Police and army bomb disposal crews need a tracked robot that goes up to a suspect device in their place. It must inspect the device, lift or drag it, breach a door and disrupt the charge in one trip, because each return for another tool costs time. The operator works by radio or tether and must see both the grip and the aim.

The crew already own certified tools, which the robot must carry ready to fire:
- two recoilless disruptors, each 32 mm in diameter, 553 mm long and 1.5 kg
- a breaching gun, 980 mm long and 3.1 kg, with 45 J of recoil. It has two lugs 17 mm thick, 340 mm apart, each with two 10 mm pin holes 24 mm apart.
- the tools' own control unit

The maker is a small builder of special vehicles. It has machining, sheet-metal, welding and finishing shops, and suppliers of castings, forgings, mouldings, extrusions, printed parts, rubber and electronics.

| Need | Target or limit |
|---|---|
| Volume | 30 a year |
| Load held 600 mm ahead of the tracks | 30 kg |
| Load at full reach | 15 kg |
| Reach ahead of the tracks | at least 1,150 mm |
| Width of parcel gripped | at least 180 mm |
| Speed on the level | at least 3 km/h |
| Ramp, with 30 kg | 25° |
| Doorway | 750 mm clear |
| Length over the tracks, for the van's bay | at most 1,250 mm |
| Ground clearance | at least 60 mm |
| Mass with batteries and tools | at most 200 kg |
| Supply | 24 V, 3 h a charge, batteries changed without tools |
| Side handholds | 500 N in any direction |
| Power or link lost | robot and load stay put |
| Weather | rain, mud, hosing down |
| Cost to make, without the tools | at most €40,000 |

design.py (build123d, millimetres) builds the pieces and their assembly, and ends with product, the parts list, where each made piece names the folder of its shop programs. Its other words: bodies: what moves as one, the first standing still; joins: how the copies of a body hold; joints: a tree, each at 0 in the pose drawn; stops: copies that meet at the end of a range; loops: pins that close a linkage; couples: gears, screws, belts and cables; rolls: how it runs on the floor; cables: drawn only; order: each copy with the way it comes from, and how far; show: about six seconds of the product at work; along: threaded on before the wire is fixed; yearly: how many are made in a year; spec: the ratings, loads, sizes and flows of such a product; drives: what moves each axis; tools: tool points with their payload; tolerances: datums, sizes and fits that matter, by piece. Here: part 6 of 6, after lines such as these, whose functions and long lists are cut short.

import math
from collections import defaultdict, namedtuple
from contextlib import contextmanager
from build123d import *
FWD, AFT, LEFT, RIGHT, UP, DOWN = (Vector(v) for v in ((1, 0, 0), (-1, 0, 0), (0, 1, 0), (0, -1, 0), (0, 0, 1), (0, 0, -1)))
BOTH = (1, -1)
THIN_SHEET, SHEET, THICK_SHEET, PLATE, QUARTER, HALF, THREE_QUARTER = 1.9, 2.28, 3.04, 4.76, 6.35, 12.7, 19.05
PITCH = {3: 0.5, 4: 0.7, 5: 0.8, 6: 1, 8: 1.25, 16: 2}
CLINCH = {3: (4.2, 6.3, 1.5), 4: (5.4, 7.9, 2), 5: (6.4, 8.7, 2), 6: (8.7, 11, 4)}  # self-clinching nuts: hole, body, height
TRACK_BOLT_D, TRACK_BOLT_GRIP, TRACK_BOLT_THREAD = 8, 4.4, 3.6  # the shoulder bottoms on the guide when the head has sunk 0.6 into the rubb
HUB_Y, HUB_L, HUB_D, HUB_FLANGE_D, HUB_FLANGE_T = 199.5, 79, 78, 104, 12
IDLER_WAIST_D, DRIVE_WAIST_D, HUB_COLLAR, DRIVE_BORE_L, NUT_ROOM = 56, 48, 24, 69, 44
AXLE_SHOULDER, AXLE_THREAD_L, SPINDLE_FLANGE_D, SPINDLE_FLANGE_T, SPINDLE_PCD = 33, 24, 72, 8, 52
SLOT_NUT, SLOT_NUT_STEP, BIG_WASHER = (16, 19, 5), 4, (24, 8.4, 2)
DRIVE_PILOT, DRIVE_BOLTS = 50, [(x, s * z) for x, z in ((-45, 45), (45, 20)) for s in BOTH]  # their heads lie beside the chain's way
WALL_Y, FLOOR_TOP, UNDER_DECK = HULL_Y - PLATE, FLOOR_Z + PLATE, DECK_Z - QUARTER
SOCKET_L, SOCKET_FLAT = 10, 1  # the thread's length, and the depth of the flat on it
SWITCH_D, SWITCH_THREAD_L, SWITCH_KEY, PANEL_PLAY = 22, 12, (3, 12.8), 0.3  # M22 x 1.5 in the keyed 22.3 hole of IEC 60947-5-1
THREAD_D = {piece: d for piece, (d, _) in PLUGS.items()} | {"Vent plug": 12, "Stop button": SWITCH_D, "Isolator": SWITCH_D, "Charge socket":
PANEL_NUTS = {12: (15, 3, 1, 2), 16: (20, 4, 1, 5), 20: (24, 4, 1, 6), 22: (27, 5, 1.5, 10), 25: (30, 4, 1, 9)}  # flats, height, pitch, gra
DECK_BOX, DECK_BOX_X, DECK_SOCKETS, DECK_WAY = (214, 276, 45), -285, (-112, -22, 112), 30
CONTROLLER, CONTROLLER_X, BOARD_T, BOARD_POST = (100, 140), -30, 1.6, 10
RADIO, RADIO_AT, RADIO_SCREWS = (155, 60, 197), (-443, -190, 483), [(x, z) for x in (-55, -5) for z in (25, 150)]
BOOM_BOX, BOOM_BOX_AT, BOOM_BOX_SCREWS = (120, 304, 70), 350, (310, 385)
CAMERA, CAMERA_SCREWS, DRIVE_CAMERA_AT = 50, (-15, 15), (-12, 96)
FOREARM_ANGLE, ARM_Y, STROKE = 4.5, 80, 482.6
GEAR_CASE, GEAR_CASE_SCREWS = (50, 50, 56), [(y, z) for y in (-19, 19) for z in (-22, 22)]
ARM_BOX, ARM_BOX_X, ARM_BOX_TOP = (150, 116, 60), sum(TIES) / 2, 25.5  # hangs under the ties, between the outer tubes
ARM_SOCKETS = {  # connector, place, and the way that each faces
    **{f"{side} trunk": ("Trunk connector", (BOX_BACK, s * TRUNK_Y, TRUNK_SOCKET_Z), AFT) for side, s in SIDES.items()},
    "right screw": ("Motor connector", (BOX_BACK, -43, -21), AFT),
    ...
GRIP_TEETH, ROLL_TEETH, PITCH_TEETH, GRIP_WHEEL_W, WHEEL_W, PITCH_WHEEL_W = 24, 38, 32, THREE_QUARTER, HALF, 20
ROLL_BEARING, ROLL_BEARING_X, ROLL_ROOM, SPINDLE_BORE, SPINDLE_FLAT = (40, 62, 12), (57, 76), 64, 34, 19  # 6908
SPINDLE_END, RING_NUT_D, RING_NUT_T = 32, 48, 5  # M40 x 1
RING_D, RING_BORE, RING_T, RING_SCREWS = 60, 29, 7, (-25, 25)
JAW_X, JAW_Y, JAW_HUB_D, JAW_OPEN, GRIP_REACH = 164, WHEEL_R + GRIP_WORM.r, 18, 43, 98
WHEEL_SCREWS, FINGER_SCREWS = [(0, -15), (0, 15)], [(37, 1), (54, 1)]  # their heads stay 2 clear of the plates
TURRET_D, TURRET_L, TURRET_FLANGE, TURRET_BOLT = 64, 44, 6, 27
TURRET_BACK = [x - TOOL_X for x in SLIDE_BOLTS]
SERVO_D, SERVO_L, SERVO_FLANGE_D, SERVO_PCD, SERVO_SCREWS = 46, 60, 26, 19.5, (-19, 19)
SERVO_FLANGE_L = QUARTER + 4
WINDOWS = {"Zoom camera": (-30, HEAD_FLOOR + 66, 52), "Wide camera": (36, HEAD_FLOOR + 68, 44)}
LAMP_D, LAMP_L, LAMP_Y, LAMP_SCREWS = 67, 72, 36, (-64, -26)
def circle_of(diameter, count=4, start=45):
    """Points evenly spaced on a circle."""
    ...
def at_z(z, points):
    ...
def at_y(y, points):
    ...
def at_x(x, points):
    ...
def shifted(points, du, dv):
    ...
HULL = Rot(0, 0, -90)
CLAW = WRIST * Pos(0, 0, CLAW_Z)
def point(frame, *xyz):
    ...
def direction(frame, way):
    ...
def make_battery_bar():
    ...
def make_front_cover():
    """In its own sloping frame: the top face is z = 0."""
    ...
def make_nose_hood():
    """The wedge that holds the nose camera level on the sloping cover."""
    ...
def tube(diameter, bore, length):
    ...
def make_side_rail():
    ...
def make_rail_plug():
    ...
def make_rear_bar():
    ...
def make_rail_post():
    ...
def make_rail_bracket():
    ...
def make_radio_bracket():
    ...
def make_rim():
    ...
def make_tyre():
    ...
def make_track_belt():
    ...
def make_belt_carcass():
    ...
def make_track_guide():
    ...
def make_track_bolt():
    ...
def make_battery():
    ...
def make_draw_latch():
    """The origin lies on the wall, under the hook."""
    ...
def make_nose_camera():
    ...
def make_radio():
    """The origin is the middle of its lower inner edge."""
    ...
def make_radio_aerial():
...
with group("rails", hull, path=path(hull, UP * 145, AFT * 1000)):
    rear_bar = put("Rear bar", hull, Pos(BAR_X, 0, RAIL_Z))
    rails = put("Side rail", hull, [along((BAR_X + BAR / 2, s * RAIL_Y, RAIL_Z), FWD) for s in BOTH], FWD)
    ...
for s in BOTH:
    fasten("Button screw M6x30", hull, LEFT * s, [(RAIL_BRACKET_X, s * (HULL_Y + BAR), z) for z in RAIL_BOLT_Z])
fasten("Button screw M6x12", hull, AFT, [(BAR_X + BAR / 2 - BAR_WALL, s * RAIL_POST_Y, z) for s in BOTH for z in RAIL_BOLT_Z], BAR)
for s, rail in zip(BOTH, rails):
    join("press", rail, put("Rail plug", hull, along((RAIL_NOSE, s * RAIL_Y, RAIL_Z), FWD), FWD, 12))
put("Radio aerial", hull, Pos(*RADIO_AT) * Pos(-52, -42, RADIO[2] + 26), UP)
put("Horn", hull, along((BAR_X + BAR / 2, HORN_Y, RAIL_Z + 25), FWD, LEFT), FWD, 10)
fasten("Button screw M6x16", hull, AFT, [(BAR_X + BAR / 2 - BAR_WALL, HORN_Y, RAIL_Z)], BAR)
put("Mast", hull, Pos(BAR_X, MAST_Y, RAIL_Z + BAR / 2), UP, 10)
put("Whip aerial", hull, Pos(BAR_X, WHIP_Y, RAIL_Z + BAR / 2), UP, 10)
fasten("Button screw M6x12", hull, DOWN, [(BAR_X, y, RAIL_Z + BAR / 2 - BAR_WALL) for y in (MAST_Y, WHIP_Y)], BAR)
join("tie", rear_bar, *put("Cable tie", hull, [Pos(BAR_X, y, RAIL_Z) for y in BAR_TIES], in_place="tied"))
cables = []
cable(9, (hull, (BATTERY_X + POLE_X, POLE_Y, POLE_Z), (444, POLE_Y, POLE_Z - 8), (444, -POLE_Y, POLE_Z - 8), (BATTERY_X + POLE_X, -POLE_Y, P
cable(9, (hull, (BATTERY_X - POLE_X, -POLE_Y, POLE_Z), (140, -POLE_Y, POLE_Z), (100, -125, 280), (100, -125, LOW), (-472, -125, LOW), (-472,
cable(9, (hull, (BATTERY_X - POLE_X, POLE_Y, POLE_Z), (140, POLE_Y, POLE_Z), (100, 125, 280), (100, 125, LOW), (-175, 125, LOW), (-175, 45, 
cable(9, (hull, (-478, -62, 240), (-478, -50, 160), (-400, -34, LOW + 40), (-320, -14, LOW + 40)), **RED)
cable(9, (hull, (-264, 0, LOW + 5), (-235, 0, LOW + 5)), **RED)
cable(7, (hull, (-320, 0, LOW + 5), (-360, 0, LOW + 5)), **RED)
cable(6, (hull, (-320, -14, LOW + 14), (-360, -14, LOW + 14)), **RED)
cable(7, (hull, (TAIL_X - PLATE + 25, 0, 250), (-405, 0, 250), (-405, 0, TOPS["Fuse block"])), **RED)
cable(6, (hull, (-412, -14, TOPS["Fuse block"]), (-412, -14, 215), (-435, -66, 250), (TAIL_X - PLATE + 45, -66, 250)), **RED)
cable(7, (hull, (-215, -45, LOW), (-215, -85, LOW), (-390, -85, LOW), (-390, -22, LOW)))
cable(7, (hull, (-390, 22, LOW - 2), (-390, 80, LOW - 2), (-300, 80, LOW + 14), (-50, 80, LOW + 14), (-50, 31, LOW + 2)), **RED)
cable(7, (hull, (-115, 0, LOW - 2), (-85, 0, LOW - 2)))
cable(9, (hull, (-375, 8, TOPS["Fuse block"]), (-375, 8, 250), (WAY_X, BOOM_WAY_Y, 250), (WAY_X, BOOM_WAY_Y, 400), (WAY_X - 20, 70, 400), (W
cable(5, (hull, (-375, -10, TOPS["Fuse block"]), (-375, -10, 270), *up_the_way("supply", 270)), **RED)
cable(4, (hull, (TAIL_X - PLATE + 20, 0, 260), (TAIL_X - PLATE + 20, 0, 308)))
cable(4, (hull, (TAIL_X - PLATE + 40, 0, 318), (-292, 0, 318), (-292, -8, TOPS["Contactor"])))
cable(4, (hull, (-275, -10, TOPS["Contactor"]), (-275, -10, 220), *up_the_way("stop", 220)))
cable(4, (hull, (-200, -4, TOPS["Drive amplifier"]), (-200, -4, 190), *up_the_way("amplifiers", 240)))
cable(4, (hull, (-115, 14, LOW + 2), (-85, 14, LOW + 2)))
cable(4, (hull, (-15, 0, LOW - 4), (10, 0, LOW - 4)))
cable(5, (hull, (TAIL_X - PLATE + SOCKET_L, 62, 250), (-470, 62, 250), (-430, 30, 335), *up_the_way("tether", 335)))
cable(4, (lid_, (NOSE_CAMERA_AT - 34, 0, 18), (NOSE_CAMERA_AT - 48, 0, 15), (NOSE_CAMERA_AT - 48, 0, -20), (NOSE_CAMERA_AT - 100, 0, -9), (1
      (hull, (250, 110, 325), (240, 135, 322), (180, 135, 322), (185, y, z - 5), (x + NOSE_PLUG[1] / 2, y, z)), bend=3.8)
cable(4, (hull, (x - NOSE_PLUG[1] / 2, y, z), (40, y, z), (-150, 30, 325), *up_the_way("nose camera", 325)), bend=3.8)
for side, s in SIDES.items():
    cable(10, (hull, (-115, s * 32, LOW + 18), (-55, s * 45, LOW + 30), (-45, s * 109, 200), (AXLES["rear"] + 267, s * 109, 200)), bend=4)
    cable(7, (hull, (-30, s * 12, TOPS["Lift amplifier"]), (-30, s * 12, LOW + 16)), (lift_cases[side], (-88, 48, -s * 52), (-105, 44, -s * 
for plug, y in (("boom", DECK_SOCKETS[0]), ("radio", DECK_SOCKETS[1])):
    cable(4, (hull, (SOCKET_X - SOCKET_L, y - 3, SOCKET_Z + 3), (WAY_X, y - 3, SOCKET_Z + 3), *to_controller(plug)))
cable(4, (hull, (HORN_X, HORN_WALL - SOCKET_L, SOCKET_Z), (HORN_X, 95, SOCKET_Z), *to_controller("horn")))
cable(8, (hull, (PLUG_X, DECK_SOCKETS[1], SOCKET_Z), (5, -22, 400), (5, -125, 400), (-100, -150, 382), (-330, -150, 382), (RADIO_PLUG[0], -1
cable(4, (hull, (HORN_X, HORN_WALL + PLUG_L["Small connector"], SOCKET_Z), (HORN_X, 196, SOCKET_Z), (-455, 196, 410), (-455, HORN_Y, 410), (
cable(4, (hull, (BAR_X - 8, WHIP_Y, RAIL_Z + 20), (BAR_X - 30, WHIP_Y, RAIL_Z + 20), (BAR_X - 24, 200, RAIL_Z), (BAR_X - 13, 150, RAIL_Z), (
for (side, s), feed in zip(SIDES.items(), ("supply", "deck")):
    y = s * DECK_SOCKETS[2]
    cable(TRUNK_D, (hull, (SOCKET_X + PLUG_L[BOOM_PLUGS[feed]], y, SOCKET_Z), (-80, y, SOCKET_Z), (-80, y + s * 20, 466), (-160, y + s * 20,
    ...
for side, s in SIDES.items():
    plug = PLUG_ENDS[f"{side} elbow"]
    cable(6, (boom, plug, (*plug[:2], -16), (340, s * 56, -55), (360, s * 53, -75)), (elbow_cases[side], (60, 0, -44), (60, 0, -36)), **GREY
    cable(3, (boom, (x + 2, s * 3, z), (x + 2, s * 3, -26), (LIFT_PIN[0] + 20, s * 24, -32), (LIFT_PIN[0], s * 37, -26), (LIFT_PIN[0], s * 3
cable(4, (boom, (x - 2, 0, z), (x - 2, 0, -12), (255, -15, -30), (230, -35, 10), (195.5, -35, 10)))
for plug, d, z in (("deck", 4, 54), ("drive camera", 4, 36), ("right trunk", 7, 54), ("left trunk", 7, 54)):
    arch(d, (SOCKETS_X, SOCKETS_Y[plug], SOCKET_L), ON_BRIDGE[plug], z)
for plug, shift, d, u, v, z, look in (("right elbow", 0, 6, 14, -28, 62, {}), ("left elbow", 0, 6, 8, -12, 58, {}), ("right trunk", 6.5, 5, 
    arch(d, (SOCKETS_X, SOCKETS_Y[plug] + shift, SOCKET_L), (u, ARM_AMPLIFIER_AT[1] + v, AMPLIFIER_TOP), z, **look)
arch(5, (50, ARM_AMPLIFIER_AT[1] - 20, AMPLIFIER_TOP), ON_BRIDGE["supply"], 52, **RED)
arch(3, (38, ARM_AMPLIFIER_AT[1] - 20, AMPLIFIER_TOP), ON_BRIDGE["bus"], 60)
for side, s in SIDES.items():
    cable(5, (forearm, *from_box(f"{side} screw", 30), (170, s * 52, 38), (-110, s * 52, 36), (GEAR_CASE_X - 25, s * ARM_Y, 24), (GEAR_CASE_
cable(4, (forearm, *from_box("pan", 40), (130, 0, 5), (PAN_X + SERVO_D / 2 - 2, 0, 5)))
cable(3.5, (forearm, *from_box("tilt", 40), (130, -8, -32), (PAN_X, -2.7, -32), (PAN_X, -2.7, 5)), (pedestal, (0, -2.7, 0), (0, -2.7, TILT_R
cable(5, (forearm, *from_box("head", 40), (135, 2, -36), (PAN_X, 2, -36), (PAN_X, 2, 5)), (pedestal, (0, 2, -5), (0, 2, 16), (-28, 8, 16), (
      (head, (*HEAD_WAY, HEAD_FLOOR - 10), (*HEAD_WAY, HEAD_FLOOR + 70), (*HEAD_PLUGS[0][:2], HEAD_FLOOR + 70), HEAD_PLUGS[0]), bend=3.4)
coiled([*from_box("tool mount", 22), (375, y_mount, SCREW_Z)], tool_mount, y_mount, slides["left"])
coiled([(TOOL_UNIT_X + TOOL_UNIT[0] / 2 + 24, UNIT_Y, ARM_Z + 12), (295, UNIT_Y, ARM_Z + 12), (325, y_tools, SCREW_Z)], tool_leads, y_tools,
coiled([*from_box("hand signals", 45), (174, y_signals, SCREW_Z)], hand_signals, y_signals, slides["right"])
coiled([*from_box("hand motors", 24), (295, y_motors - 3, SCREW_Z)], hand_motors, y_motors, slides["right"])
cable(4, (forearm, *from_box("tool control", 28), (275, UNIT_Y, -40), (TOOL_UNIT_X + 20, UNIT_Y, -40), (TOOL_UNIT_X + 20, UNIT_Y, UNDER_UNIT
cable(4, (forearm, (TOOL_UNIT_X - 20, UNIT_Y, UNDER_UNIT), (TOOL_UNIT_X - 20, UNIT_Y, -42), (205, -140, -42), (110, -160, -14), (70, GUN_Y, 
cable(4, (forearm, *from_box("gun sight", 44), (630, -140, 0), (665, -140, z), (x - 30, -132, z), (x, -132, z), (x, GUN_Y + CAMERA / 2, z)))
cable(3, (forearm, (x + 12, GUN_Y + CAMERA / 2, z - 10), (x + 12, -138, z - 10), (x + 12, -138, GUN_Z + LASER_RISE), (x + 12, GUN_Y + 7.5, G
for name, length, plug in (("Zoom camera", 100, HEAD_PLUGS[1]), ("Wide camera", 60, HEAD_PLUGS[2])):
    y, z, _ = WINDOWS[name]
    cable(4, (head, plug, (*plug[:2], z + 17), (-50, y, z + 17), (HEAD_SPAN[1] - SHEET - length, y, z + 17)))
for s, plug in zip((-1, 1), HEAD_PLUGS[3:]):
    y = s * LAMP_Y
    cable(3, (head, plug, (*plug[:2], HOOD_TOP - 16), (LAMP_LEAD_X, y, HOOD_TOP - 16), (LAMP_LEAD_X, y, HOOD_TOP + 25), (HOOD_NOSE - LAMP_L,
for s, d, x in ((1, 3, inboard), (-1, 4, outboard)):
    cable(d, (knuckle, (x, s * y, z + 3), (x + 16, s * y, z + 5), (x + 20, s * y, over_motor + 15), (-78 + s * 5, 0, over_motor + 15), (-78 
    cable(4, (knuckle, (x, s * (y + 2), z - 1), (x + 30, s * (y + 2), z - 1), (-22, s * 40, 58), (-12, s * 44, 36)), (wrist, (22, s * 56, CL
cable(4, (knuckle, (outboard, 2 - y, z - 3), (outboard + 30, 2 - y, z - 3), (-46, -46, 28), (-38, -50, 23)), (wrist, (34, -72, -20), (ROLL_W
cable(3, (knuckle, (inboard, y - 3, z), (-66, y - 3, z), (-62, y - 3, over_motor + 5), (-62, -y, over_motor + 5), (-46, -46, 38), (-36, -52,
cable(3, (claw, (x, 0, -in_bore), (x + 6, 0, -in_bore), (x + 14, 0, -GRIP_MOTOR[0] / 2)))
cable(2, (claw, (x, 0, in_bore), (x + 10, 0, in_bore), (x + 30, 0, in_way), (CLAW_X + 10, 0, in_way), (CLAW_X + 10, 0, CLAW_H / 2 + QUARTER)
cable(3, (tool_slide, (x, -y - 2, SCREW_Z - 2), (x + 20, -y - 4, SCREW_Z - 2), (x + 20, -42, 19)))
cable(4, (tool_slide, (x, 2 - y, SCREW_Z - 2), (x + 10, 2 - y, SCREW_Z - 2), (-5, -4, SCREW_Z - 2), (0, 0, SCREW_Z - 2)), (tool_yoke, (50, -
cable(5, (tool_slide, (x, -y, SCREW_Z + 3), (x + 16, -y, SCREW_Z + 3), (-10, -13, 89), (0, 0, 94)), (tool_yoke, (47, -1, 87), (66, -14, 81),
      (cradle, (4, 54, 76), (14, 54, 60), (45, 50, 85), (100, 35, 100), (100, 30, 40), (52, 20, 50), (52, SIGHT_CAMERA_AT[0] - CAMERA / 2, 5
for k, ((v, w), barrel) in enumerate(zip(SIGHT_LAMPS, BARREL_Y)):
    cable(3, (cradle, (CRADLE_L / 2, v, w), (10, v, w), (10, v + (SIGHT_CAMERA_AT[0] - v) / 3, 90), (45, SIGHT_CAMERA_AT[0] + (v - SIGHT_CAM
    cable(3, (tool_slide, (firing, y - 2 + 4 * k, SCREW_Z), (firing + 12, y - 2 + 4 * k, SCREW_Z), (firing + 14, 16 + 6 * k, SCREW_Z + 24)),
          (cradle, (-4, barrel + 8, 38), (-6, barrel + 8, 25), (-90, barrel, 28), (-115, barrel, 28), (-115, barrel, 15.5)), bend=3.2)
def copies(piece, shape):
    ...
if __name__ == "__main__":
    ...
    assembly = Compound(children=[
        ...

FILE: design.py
        *copies("Head bracket", make_head_bracket()),  # Head bracket
        *copies("Tilt pivot", make_tilt_pivot()),  # Tilt pivot
        *copies("Head tray", make_head_tray()),  # Head tray
        *copies("Grommet", make_grommet()),  # Grommet
        *copies("Clinch nut M3", make_clinch_nut(3)),  # Clinch nut M3
        *copies("Zoom camera", make_zoom_camera()),  # Zoom camera
        *copies("Wide camera", make_wide_camera()),  # Wide camera
        *copies("Head hood", make_head_hood()),  # Head hood
        *copies("Halogen lamp", make_halogen_lamp()),  # Halogen lamp
        *copies("Halogen reflector", make_halogen_reflector()),  # Halogen reflector
        *copies("Halogen glass", make_halogen_glass()),  # Halogen glass
        *copies("LED lamp", make_led_lamp()),  # LED lamp
        *copies("LED array", make_led_array()),  # LED array
        *copies("Battery rod", make_rod(6, 240)),  # Battery rod
        *copies("Battery", make_battery()),  # Battery
        *copies("Battery bar", make_battery_bar()),  # Battery bar
        *copies("Wave washer", tube(12, 6.4, 0.5)),  # Wave washer
        *copies("Wing nut", make_wing_nut()),  # Wing nut
        *copies("Front cover", make_front_cover()),  # Front cover
        *copies("Nose hood", make_nose_hood()),  # Nose hood
        *copies("Nose camera", make_nose_camera()),  # Nose camera
        *copies("Draw latch", make_draw_latch()),  # Draw latch
        *copies("Track belt", make_track_belt()),  # Track belt
        *copies("Belt carcass", make_belt_carcass()),  # Belt carcass
        *copies("Track guide", make_track_guide()),  # Track guide
        *copies("Track bolt", make_track_bolt()),  # Track bolt
        *copies("Rim", make_rim()),  # Rim
        *copies("Tyre", make_tyre()),  # Tyre
        *copies("Rear bar", make_rear_bar()),  # Rear bar
        *copies("Side rail", make_side_rail()),  # Side rail
        *copies("Rail post", make_rail_post()),  # Rail post
        *copies("Rail bracket", make_rail_bracket()),  # Rail bracket
        *copies("Radio bracket", make_radio_bracket()),  # Radio bracket
        *copies("Radio", make_radio()),  # Radio
        *copies("Rail plug", make_rail_plug()),  # Rail plug
        *copies("Radio aerial", make_radio_aerial()),  # Radio aerial
        *copies("Horn", make_horn()),  # Horn
        *copies("Mast", make_mast()),  # Mast
        *copies("Whip aerial", make_whip_aerial()),  # Whip aerial
        *copies("Cable tie", make_cable_tie()),  # Cable tie
        *copies("Black cap screw M6x20", make_screw("ISO4762", 6, 20)),  # Black cap screw M6x20
        *copies("Black cap screw M6x35", make_screw("ISO4762", 6, 35)),  # Black cap screw M6x35
        *copies("Button screw M3x12", make_screw("ISO7380", 3, 12)),  # Button screw M3x12
        *copies("Button screw M3x5", make_screw("ISO7380", 3, 5)),  # Button screw M3x5
        *copies("Button screw M3x6", make_screw("ISO7380", 3, 6)),  # Button screw M3x6
        *copies("Button screw M3x8", make_screw("ISO7380", 3, 8)),  # Button screw M3x8
        *copies("Button screw M4x10", make_screw("ISO7380", 4, 10)),  # Button screw M4x10
        *copies("Button screw M4x12", make_screw("ISO7380", 4, 12)),  # Button screw M4x12
        *copies("Button screw M4x16", make_screw("ISO7380", 4, 16)),  # Button screw M4x16
        *copies("Button screw M4x6", make_screw("ISO7380", 4, 6)),  # Button screw M4x6
        *copies("Button screw M4x8", make_screw("ISO7380", 4, 8)),  # Button screw M4x8
        *copies("Button screw M5x10", make_screw("ISO7380", 5, 10)),  # Button screw M5x10
        *copies("Button screw M5x12", make_screw("ISO7380", 5, 12)),  # Button screw M5x12
        *copies("Button screw M5x20", make_screw("ISO7380", 5, 20)),  # Button screw M5x20
        *copies("Button screw M5x30", make_screw("ISO7380", 5, 30)),  # Button screw M5x30
        *copies("Button screw M5x8", make_screw("ISO7380", 5, 8)),  # Button screw M5x8
        *copies("Button screw M6x12", make_screw("ISO7380", 6, 12)),  # Button screw M6x12
        *copies("Button screw M6x16", make_screw("ISO7380", 6, 16)),  # Button screw M6x16
        *copies("Button screw M6x20", make_screw("ISO7380", 6, 20)),  # Button screw M6x20
        *copies("Button screw M6x30", make_screw("ISO7380", 6, 30)),  # Button screw M6x30
        *copies("Button screw M6x40", make_screw("ISO7380", 6, 40)),  # Button screw M6x40
        *copies("Button screw M6x60", make_screw("ISO7380", 6, 60)),  # Button screw M6x60
        *copies("Button screw M8x16", make_screw("ISO7380", 8, 16)),  # Button screw M8x16
        *copies("Button screw M8x20", make_screw("ISO7380", 8, 20)),  # Button screw M8x20
        *copies("Button screw M8x60", make_screw("ISO7380", 8, 60)),  # Button screw M8x60
        *copies("Cap screw M3x8", make_screw("ISO4762", 3, 8)),  # Cap screw M3x8
        *copies("Cap screw M4x12", make_screw("ISO4762", 4, 12)),  # Cap screw M4x12
        *copies("Cap screw M4x20", make_screw("ISO4762", 4, 20)),  # Cap screw M4x20
        *copies("Cap screw M4x25", make_screw("ISO4762", 4, 25)),  # Cap screw M4x25
        *copies("Cap screw M4x30", make_screw("ISO4762", 4, 30)),  # Cap screw M4x30
        *copies("Cap screw M4x40", make_screw("ISO4762", 4, 40)),  # Cap screw M4x40
        *copies("Cap screw M4x50", make_screw("ISO4762", 4, 50)),  # Cap screw M4x50
        *copies("Cap screw M4x8", make_screw("ISO4762", 4, 8)),  # Cap screw M4x8
        *copies("Cap screw M5x14", make_screw("ISO4762", 5, 14)),  # Cap screw M5x14
        *copies("Cap screw M5x16", make_screw("ISO4762", 5, 16)),  # Cap screw M5x16
        *copies("Cap screw M5x35", make_screw("ISO4762", 5, 35)),  # Cap screw M5x35
        *copies("Cap screw M6x40", make_screw("ISO4762", 6, 40)),  # Cap screw M6x40
        *copies("Cap screw M8x20", make_screw("ISO4762", 8, 20)),  # Cap screw M8x20
        *copies("Hex bolt M6x10", make_screw("ISO4017", 6, 10)),  # Hex bolt M6x10
        *copies("Hex bolt M8x16", make_screw("ISO4017", 8, 16)),  # Hex bolt M8x16
        *copies("Set screw M5x12", make_screw("ISO4026", 5, 12)),  # Set screw M5x12
        *copies("Set screw M6x10", make_screw("ISO4026", 6, 10)),  # Set screw M6x10
        *copies("Set screw M6x20", make_screw("ISO4026", 6, 20)),  # Set screw M6x20
        *copies("Set screw M6x35", make_screw("ISO4026", 6, 35)),  # Set screw M6x35
        *copies("Set screw M6x6", make_screw("ISO4026", 6, 6)),  # Set screw M6x6
        *copies("Set screw M6x8", make_screw("ISO4026", 6, 8)),  # Set screw M6x8
        *copies("Standoff M3x10", tube(4.2, 3, BOARD_POST)),  # Standoff M3x10
        *copies("Standoff M4x45", tube(7.1, 4, DECK_BOX[2])),  # Standoff M4x45
        *copies("Standoff M4x70", tube(7.1, 4, BOOM_BOX[2])),  # Standoff M4x70
    ])


# ---------------------------------------------------------------- the product

SHEET_AL, BAR_AL, STEEL, STRONG_STEEL, SHAFT, BRONZE, ACETAL, NYLON = "aluminium 5052-H32", "aluminium 6061-T6", "mild steel S235", "structural steel S355", "steel C45", "phosphor bronze", "acetal (POM)", "PA12"
GREY, WHITE, BLACK, ANODISED, ZINC, BRIGHT = "#c6ccd2 paint", "#e6e7ec paint", "#1c1c1f paint", "#18181b anodised aluminium", "zinc steel", "stainless steel"
MADE = {
    (SHEET_AL, GREY): ["Hull tub", "Hull side", "Nose plate", "Tail plate", "Battery cradle", "Deck", "Front cover", "Boot plate", "Deck box", "Deck box lid", "Tail hatch"],
    (SHEET_AL, BLACK): ["Chain guard"],
    (BAR_AL, GREY): ["Deck ledge", "Shoulder bracket"],
    (SHEET_AL, WHITE): ["Boom box", "Boom box lid", "Head tray", "Head hood"],
    (BAR_AL, BLACK): ["Elbow hub", "Outer tube", "Lug plate", "Keel plate", "Lug bridge", "Frame tie", "Head plate", "Gun bracket", "Tube post", "Tube saddle", "Screw cover", "Motor flange", "Lead tube", "Unit pad"],
    (BAR_AL, ANODISED): ["Boom side", "Clevis", "Camera arm", "Wrist body", "Claw body", "Claw plate", "Finger", "Barrel cradle", "Sight plate", "Gun sight plate", "Knuckle cap", "Knuckle cover"],
    ("aluminium 7075-T6", ANODISED): ["Cross bar", "Wrist head"],
    (SHEET_AL, ANODISED): ["Wrist cover", "Tool yoke", "Head yoke", "Head bracket"],
    (BAR_AL, "aluminium"): ["Idler hub", "Drive hub", "Middle spacer", "Trunnion plate", "Shaft cap", "Roll spacer", "Backing plate", "Guard spacer", "Tensioner sleeve"],
    (SHEET_AL, "aluminium"): ["Battery bar"],
    (STEEL, BLACK): ["Rear bar", "Rail post", "Rail bracket", "Radio bracket"],
    (STEEL, ZINC): ["Bearing sleeve"],
    (STRONG_STEEL, BLACK): ["Side rail"],
    (STRONG_STEEL, "blackened steel"): ["Slide tube", "Slide lug", "Jaw link"],
    (STRONG_STEEL, ZINC): ["Track guide"],
    (SHAFT, ZINC): ["Wheel spindle", "Pivot shaft", "Knuckle shaft", "Roll spindle", "Clevis pin", "Lug pin", "Gun pin", "Jaw post"],
    ("stainless steel 304", BRIGHT): ["Push tube"],
    (BRONZE, "bronze"): ["Pivot bush", "Knuckle bush", "Tilt pivot", "Rod bush"],
    (ACETAL, "white plastic"): ["Chain tensioner", "Gun collar", "Knuckle washer"],
    (NYLON, "white plastic"): ["Slide guide", "Slide shoe", "Finger pad"],
    (NYLON, "black plastic"): ["Slide plug"],
    (NYLON, GREY): ["Nose hood"],
    ("rubber NR", "#2b2b2d rubber"): ["Track belt"],
    ("FR4", "green plastic"): ["Controller board", "Bridge board"],
}


def threads(d, depth, way, spots, male=False, pitch=None):
    return [{"male": male, "d": d, "pitch": pitch or PITCH[d], "from": tuple(spot), "to": tuple(Vector(spot) - way * depth)} for spot in spots]


def bought(name, finish, grams, *thread_lists, material="steel", **more):
    return {"bought": name, "finish": finish, "material": material, "grams": grams, **({"threads": sum(thread_lists, [])} if thread_lists else {}), **more}


def connector(piece, name, grams, finish="#8b8572 paint", material="aluminium"):
    d = THREAD_D[piece]
    return {piece: bought(f"{name}, IP67, plug and M{d} panel socket with an O-ring under its flange", finish, grams, threads(d, SOCKET_L, UP, ORIGIN, True, 1), material=material)}


ORIGIN, RINGS = [(0, 0, 0)], ("inner", "outer")
SWITCH_THREAD = threads(SWITCH_D, SWITCH_THREAD_L - 3, UP, [(0, 0, -3)], True, 1.5)
DRIVE_UNIT = "right-angle gear motor 24 V 680 W 75:1 with spring brake, Hall encoder and shaft seal"
WHEEL_UNIT = "pneumatic wheel 13 x 4.00-6, lug tread, four-bolt steel rim"
LIFT_UNIT = "linear actuator 24 V 3.3 kN, 355.6 stroke, trunnion mount, self-locking screw, end switches, potentiometer"
ELBOW_UNIT = "linear actuator 24 V 9 kN, 152.4 stroke, 300 shut, ball screw with holding brake, end switches, potentiometer"
SCREW_UNIT = "worm gear motor 24 V 120 W 15:1, 2.2 N m, hollow shaft on thrust bearings, geared absolute position sensor and two-pole end switches"
SCREW_SET = "lead screw Tr12x3 with bronze nut"
WORM_SET = "worm reducer gear set, module 1.5, single start, hardened worm, aluminium bronze wheel"
GRIP_SET = "worm reducer gear set, module 2, 24:1, hardened worm, two aluminium bronze wheels"
PITCH_SET = "worm reducer gear set, module 2.5, 32:1, hardened worm, aluminium bronze rim on a steel hub"
PITCH_UNIT = "planetary gear motor 36 mm 24 V 60 W, 8 N m, geared absolute position sensor"
ROLL_UNIT = "planetary gear motor 32 mm 24 V 40 W, 1.4 N m, geared absolute position sensor"
GRIP_UNIT = "planetary gear motor 32 x 112, 24 V 40 W, 6 N m, hardened 8 mm shaft, geared absolute position sensor"
MOUNT_UNIT = "sealed worm gear motor 24 V 10 W, 20 N m, output flange on paired bearings, slip clutch, potentiometer"
HEAD_UNIT = "sealed gear motor 24 V 5 W, 3 N m, output flange on paired bearings, slip clutch, potentiometer"
RING_UNIT = "through-bore pancake slip ring 60 x 29, 8 ways 3 A"
BARREL_UNIT = "certified recoilless disruptor"
GUN_UNIT = "certified remote breaching gun with 24 V solenoid and mounting lugs"
RADIO_UNIT = "digital radio 12 V 10 W for control, video and sound, with aerial"
HALOGEN_UNIT, LED_UNIT = "halogen spot lamp 24 V 20 W", "LED flood lamp 24 V 5 W"
STANDARDS = {"Cap screw": ("ISO4762", BRIGHT), "Black cap screw": ("ISO4762", "blackened steel"), "Button screw": ("ISO7380", BRIGHT), "Hex bolt": ("ISO4017", ZINC), "Set screw": ("ISO4026", "blackened steel"), "Standoff": ("STANDOFF", ZINC), "Dowel": ("ISO2338", "steel")}
CAST, ALUMINIUM = "#9aa1ab paint", {"material": "aluminium"}

pieces = {name: {"folder": name.lower().replace(" ", "_"), "material": material, "finish": finish} for (material, finish), names in MADE.items() for name in names}
for name in places:
    kind, _, size = name.rpartition(" ")
    if kind in STANDARDS:
        pieces[name] = {"bought": f"{STANDARDS[kind][0]} {size}", "finish": STANDARDS[kind][1]}
pieces |= {
    "Axle washer": bought("hardened washer EN 14399-6 M16, 17 x 30 x 4", ZINC, 15),
    "Axle nut": {"bought": "ISO7040 M16", "finish": "blackened steel"},
    "Lock nut M8": {"bought": "ISO7040 M8"},
    **{f"Clinch nut M{d}": {"bought": f"CLINCH M{d}"} for d in CLINCH},
    **{f"{box} gasket": bought("self-adhesive EPDM foam strip 8 x 5", "black rubber", 7, material="foam") for box in ("Deck box", "Boom box")},
    "Deck box bed": bought("self-adhesive EPDM foam strip 8 x 1.5", "black rubber", 2, material="foam"),
    "Grommet": bought("grommet for a 10 mm hole", "black rubber", 0.5, material="rubber"),
    "Deck gland": bought("split sealing grommet for a 30 mm hole, six cables", "black rubber", 7, material="rubber"),
    "Cable bush": bought("cable bush for an 11 mm hole", "black rubber", 0.3, material="rubber"),
    "Edge ring": bought("edge ring for 30 mm tube", "black rubber", 2, material="rubber"),
    "Cable clip": bought("P-clip for a 10 mm cable", "black plastic", 1, material="PA6"),
    "Cable tie": bought("cable tie 4.8 wide", "black plastic", 0.6, material="PA6", flexible=True),
    "Sealing washer": {"bought": "NYLON M4"},
    "Washer M5": {"bought": "ISO7089 M5"},
    "Wave washer": {"bought": "DIN137 M6"},
    "Rail plug": bought("ribbed plug for 19 mm tube", "black rubber", 2, material="rubber"),
    "Push tube plug": bought("ribbed plug for 18 mm tube", "black rubber", 1.5, material="rubber"),
    "Wing nut": {"bought": "DIN315 M6"},
    "Battery rod": bought("threaded rod M6x240", ZINC, 42, threads(6, 240, DOWN, ORIGIN, True)),
    "Pin clip": {"bought": "DIN6799 10"},
    "Shoe pin": {"bought": "ISO2338 5x28"},
    "Ring nut": bought("thin slotted locknut M40x1", "blackened steel", 20, threads(ROLL_BEARING[0], RING_NUT_T, DOWN, ORIGIN, pitch=1)),
    "Key": bought("parallel key DIN 6885 A 8x7x40", "steel", 17),
    "Track bolt": bought("flanged button shoulder screw M6, shoulder 8 x 4.4", BRIGHT, 4, threads(6, TRACK_BOLT_THREAD, UP, [(0, 0, -TRACK_BOLT_GRIP)], True)),
    **{f"Wheel bearing {ring} ring": {"bought": "BEARING 6205"} for ring in RINGS},
    **{f"Roll bearing {ring} ring": bought("ball bearing 6908-2RS 40x62x12", "steel", grams) for ring, grams in zip(RINGS, (40, 70))},
    **{f"Worm bearing {ring} ring": bought("sealed angular contact ball bearing 71900 AC 10x22x6", "steel", grams) for ring, grams in zip(RINGS, (3, 7))},
    **{f"{axis} bearing {ring} ring": bought("sealed angular contact ball bearing 7201 B 12x32x10", "steel", grams) for axis in ("Pitch", "Grip") for ring, grams in zip(RINGS, (11, 25))},
    "Drive gearmotor": bought(DRIVE_UNIT, BLACK, 5600, threads(8, 16, UP, at_z(0, DRIVE_BOLTS)), **ALUMINIUM),
    "Drive shaft": bought(DRIVE_UNIT, "steel", 950, threads(16, AXLE_THREAD_L, UP, [(0, 0, HUB_Y - WALL_Y + DRIVE_BORE_L + AXLE_THREAD_L)], True)),
    "Sprocket": bought("plate sprocket 08B-1, 23 teeth, bored 56 H7, drilled; its dowel holes are reamed with the hub", "blackened steel", 240),
    "Short chain": bought("roller chain 08B-1, 82 links with connecting link", "blackened steel", 710),
    "Slot nut": bought("slot nut M8 for a 10 mm slot", ZINC, 14, threads(8, SLOT_NUT[2] + SLOT_NUT_STEP, UP, [(0, 0, SLOT_NUT_STEP)])),
    "Big washer M8": bought("large washer ISO 7093 M8", ZINC, 6),
    "Belt carcass": bought("endless belt carcass 112 x 3, two rubberised polyester plies, 250 N/mm", "#2b2b2d rubber", 900, material="rubber"),
    "Rim": bought(WHEEL_UNIT, "#dfe6ee paint", 850),
    "Tyre": bought(WHEEL_UNIT, "#202124 rubber", 1250, material="rubber"),
    "Battery": bought("sealed lead-acid battery 12 V 55 Ah, 22NF, with lifting strap, quick-release clamps and 150 A post fuse", "dark grey plastic", 17000, material="ABS"),
    "Drive amplifier": bought("potted two-channel motor amplifier IP67 24 V 2 x 60 A with brake outputs", "aluminium", 550, **ALUMINIUM),
    "Lift amplifier": bought("potted two-channel motor amplifier IP67 24 V 2 x 25 A", "aluminium", 150, **ALUMINIUM),
    "Arm amplifier": bought("four-channel motor amplifier 24 V 4 x 15 A with brake outputs, and a fuse and a current limit on each channel", "aluminium", 160, **ALUMINIUM),
    "Contactor": bought("sealed contactor IP67 24 V 150 A", "black plastic", 330, material="PA6"),
    "Fuse block": bought("sealed fuse block IP67 32 V, four separate ways: 40 A, 40 A, 20 A and 3 A, with return bar", "black plastic", 120, material="PA6"),
    "Tilt sensor": bought("potted two-axis inclinometer IP67 24 V 0.5 W, RS-485", "black plastic", 60, material="PA6"),
    "Charge socket": bought("charging socket IP67 24 V 20 A with cap, and a 3 A contact that its plug opens, M22", "black plastic", 40, SWITCH_THREAD, material="PA6"),
    "Nose plug": bought("keyed in-line connector IP67, 4 ways, with mounting foot", "black plastic", 20, material="PA6"),
    "Stop button": bought("emergency stop button 22 mm IP67, 24 V 6 A", "red plastic", 50, SWITCH_THREAD, material="PA6"),
    "Isolator": bought("sealed battery isolator switch IP67 24 V 150 A", "red plastic", 110, SWITCH_THREAD, material="PA6"),
    **connector("Small connector", "connector 5 ways 4 A, keyed to its place", 16, "black plastic", "PA6"),
    **connector("Signal connector", "connector 12 ways 1.5 A, keyed to its place", 16, "black plastic", "PA6"),
    **connector("Connector", "quarter-turn connector 12 ways 3 A, keyed to its place", 40),
    **connector("Motor connector", "quarter-turn connector 7 ways 15 A, keyed to its place", 55),
    **connector("Trunk connector", "quarter-turn connector 26 ways 7.5 A, keyed to its place", 80),
    **connector("Power connector", "quarter-turn connector 4 ways 25 A, keyed", 80),
    **connector("Firing connector", "tool maker's push-pull firing connector 4 ways 5 A, with a key of its own, shorted when unplugged", 50),
    **{f"Panel nut M{d}": bought(f"panel nut M{d} x {pitch}", "chrome", grams, threads(d, height, DOWN, ORIGIN, pitch=pitch), material="brass") for d, (_, height, pitch, grams) in PANEL_NUTS.items()},
    "Junction box": bought("potted junction box IP67 with five keyed M8 sockets, 32 V 3 A", "black plastic", 110, material="PA6"),
    "Forearm box": bought("sealed distribution box IP67 150 x 116 x 60, wired to its sockets, 32 V 16 A a way", "black plastic", 360, threads(4, 11, UP, at_z(ARM_BOX_TOP, ARM_BOX_SCREWS)),
                          *[threads(THREAD_D[piece], SOCKET_L + 2, way, [spot], pitch=1) for piece, spot, way in ARM_SOCKETS.values()], material="PA6"),
    "Tool control unit": bought("certified sealed tool control unit 24 V 2 A with key switch, interlock loop and RS-485", BLACK, 220, **ALUMINIUM),
    "Load pin": bought("load pin 12.7 mm, 5 kN, with amplifier 5 V", BRIGHT, 130),
    "Gun pin clip": {"bought": "DIN6799 8"},
    "Gun buffer": bought("polyurethane spring 25 x 10.5 x 64, 90 Shore A", "black rubber", 32, material="rubber"),
    "Return buffer": bought("polyurethane spring 25 x 10.5 x 40, 90 Shore A", "black rubber", 20, material="rubber"),
    "Finger liner": bought("rubber strip 26 x 3, NBR 60 Shore A", "black rubber", 6, material="rubber"),
    "Draw latch": bought("draw latch, spring clip", "chrome", 25),
    "Deck latch": bought("corner draw latch with keeper", "chrome", 25),
    "Port cap": bought("blanking cap for a 16 mm port, with square flange and seal", "black plastic", 6, material="PA6"),
    "Vent plug": bought("membrane vent IP67, M12 x 1, with O-ring", "black plastic", 3, threads(THREAD_D["Vent plug"], SOCKET_L, UP, ORIGIN, True, 1), material="PA6"),
    "Boot": bought("rubber gaiter for a 30 mm tube", "#2b2b2d rubber", 60, material="rubber"),

    "Lift actuator": bought(LIFT_UNIT, "aluminium", 1700, **ALUMINIUM),
    "Lift rod": bought(LIFT_UNIT, BRIGHT, 600),
    "Elbow actuator": bought(ELBOW_UNIT, CAST, 2000, **ALUMINIUM),
    "Elbow rod": bought(ELBOW_UNIT, BRIGHT, 450),
    "Screw gearmotor": bought(SCREW_UNIT, "#b4b6bb paint", 300, threads(4, 10, FWD, at_x(0, GEAR_CASE_SCREWS)), **ALUMINIUM),
    "Hollow shaft": bought(SCREW_UNIT, "steel", 80),
    "Disc motor": bought(SCREW_UNIT, "#a39a62 paint", 520),
    "Lead screw": bought(SCREW_SET, "steel", 480, threads(8, 14, DOWN, [(0, 0, -GEAR_CASE[0] - 14)], True)),
    "Lead nut": bought(SCREW_SET, "bronze", 85, material="bronze"),
    "Worm": bought(WORM_SET, "steel", 60),
    "Grip worm": bought(GRIP_SET, "steel", 120),
    "Pitch worm": bought(PITCH_SET, "steel", 200),
    "Pitch wheel": bought(PITCH_SET, "bronze", 830, material="bronze"),
    "Roll wheel": bought(WORM_SET, "bronze", 150, material="bronze"),
    "Grip wheel": bought(GRIP_SET, "bronze", 290, threads(5, GRIP_WHEEL_W, UP, at_z(GRIP_WHEEL_W / 2, WHEEL_SCREWS)), material="bronze"),
    "Pitch motor": bought(PITCH_UNIT, "#77787c paint", 520),
    "Pitch motor shaft": bought(PITCH_UNIT, "steel", 15),
    "Roll motor": bought(ROLL_UNIT, "#77787c paint", 400),
    "Roll motor shaft": bought(ROLL_UNIT, "steel", 10),
    "Pitch sensor cap": bought(PITCH_UNIT, "white plastic", 2, material="PA6"),
    "Roll sensor cap": bought(ROLL_UNIT, "white plastic", 2, material="PA6"),
    "Grip motor": bought(GRIP_UNIT, "#77787c paint", 380),
    "Grip motor shaft": bought(GRIP_UNIT, "steel", 16),
    "Slip ring": bought(RING_UNIT, "black plastic", 25, threads(3, RING_T, DOWN, [(x, 0, 0) for x in RING_SCREWS]), material="PA6"),
    "Slip ring rotor": bought(RING_UNIT, "black plastic", 16, material="PA6"),
    "Mount gearmotor": bought(MOUNT_UNIT, BLACK, 480, threads(6, 14, DOWN, [(x, 0, 0) for x in TURRET_BACK]), **ALUMINIUM),
    "Mount flange": bought(MOUNT_UNIT, BLACK, 110, threads(5, TURRET_FLANGE, UP, [(s * TURRET_BOLT, 0, TURRET_L + TURRET_FLANGE) for s in BOTH]), **ALUMINIUM),
    "Head gearmotor": bought(HEAD_UNIT, BLACK, 240, threads(4, 9, UP, [(x, 0, 0) for x in SERVO_SCREWS]), **ALUMINIUM),
    "Head flange": bought(HEAD_UNIT, "aluminium", 25, threads(3, 7, UP, at_z(SERVO_FLANGE_L, circle_of(SERVO_PCD))), **ALUMINIUM),
    "Disruptor": bought(BARREL_UNIT, BLACK, 900),
    "Disruptor tail": bought(BARREL_UNIT, BRIGHT, 480),
    "Disruptor cap": bought(BARREL_UNIT, "aluminium", 90, **ALUMINIUM),
    "Breaching gun": bought(GUN_UNIT, "#303230 paint", 2800),
    "Gun solenoid": bought(GUN_UNIT, "brass", 260),
    "Camera": bought("sealed colour camera 12 V 1.5 W", "#38383c paint", 130, threads(4, 10, DOWN, [(0, y, 0) for y in CAMERA_SCREWS]), **ALUMINIUM),
    "Nose camera": bought("colour camera 12 V 3 W with LED ring", "#23263a paint", 80, **ALUMINIUM),
    "Claw camera": bought("sealed colour camera 12 V 2.5 W with LED lamp", BLACK, 130, **ALUMINIUM),
    **{name: bought(f"{name.lower()} block 12 V 4 W with sealed window", "#15151a plastic", 260, threads(3, 8, FWD, at_x(0, shifted(head_camera_screws(name), -y, -z))), **ALUMINIUM) for name, (y, z, _) in WINDOWS.items()},
    "Aiming lamp": bought("aiming light 12 V 1 W, M8 stud", "aluminium", 22, threads(8, QUARTER, UP, ORIGIN, True), **ALUMINIUM),
    "Halogen lamp": bought(HALOGEN_UNIT, "#333336 paint", 170, threads(4, 10, DOWN, [(x, 0, 0) for x in LAMP_SCREWS]), **ALUMINIUM),
    "Halogen reflector": bought(HALOGEN_UNIT, "chrome", 20, **ALUMINIUM),
    "Halogen glass": bought(HALOGEN_UNIT, "clear", 10, material="glass"),
    "LED lamp": bought(LED_UNIT, BLACK, 150, threads(4, 10, DOWN, [(x, 0, 0) for x in LAMP_SCREWS]), **ALUMINIUM),
    "LED array": bought(LED_UNIT, "#e8dde2 plastic", 20, material="PC"),
    "Radio": bought(RADIO_UNIT, WHITE, 1100, threads(5, 10, LEFT, at_y(0, RADIO_SCREWS)), **ALUMINIUM),
    "Radio aerial": bought(RADIO_UNIT, "#1d1d33 plastic", 60, material="ABS"),
    "Horn": bought("horn loudspeaker 8 ohm 10 W", "#16161f plastic", 380, threads(6, 16, DOWN, [(0, -25, 0)]), material="ABS"),
    "Mast": bought("tether mast with spring foot", CAST, 380, threads(6, 14, DOWN, ORIGIN), **ALUMINIUM),
    "Whip aerial": bought("stainless whip aerial 1.12 m", BRIGHT, 80, threads(6, 14, DOWN, ORIGIN)),
}

product = {
    "name": "Tracked bomb disposal robot",
    "yearly": 30,
    "pieces": pieces,
    "bodies": bodies,
    "joins": joins,
    "joints": joints,
    "loops": loops,
    "couples": couples,
    "stops": stops,
    # Each pair is first screwed together, with its pivots in line or its wheels in mesh; then its dowel holes are reamed
    # through both. So is each sprocket with its hub.
    "tolerances": {"together": [["Deck", "Shoulder bracket"], ["Boom side", "Cross bar"], ["Claw body", "Claw plate"], ["Idler hub", "Middle spacer"]]},
    "drives": drives,
    "rolls": {"along": tuple(direction(HULL, FWD)), "wheels": tyres},
    # As on a crane, the rating falls with reach, and the controller keeps to it by the load pins. 30 kg holds to 880 ahead of the
    # front axle; as drawn it is 655 ahead, and the robot would tip at 83 kg. With the claw right out the limit is 28 kg (tips at 43),
    # and with the boom right down as well 15 kg (tips at 24).
    "tools": [{"on": "Claw body-1", "at": tuple(point(CLAW, JAW_X + GRIP_REACH, 0, 0)), "payload_kg": 30}],
    "cables": cables,
    "order": order,
    "show": [
        {"move": {"roll": 400, "camera pan": 40}, "seconds": 1.2},
        {"move": {"shoulder": -25, "elbow": -8, "grip": 35, "camera pan": 0, "camera tilt": -15}, "seconds": 1.2},
        {"move": {"claw extension": 400, "wrist pitch": 25, "claw roll": 90}, "seconds": 1.2},
        {"move": {"grip": 8}, "seconds": 0.5},
        {"move": {"shoulder": 0, "elbow": 0, "wrist pitch": -10, "claw extension": 0, "claw roll": 0, "camera tilt": 0}, "seconds": 1.4},
        {"move": {"tool extension": STROKE}, "seconds": 0.8},
        {"move": {"tool pan": -12, "tool tilt": -20}, "seconds": 0.6},
    ],
    "spec": {"grams": 157000, "volts": 24, "run_hours": 3},
}
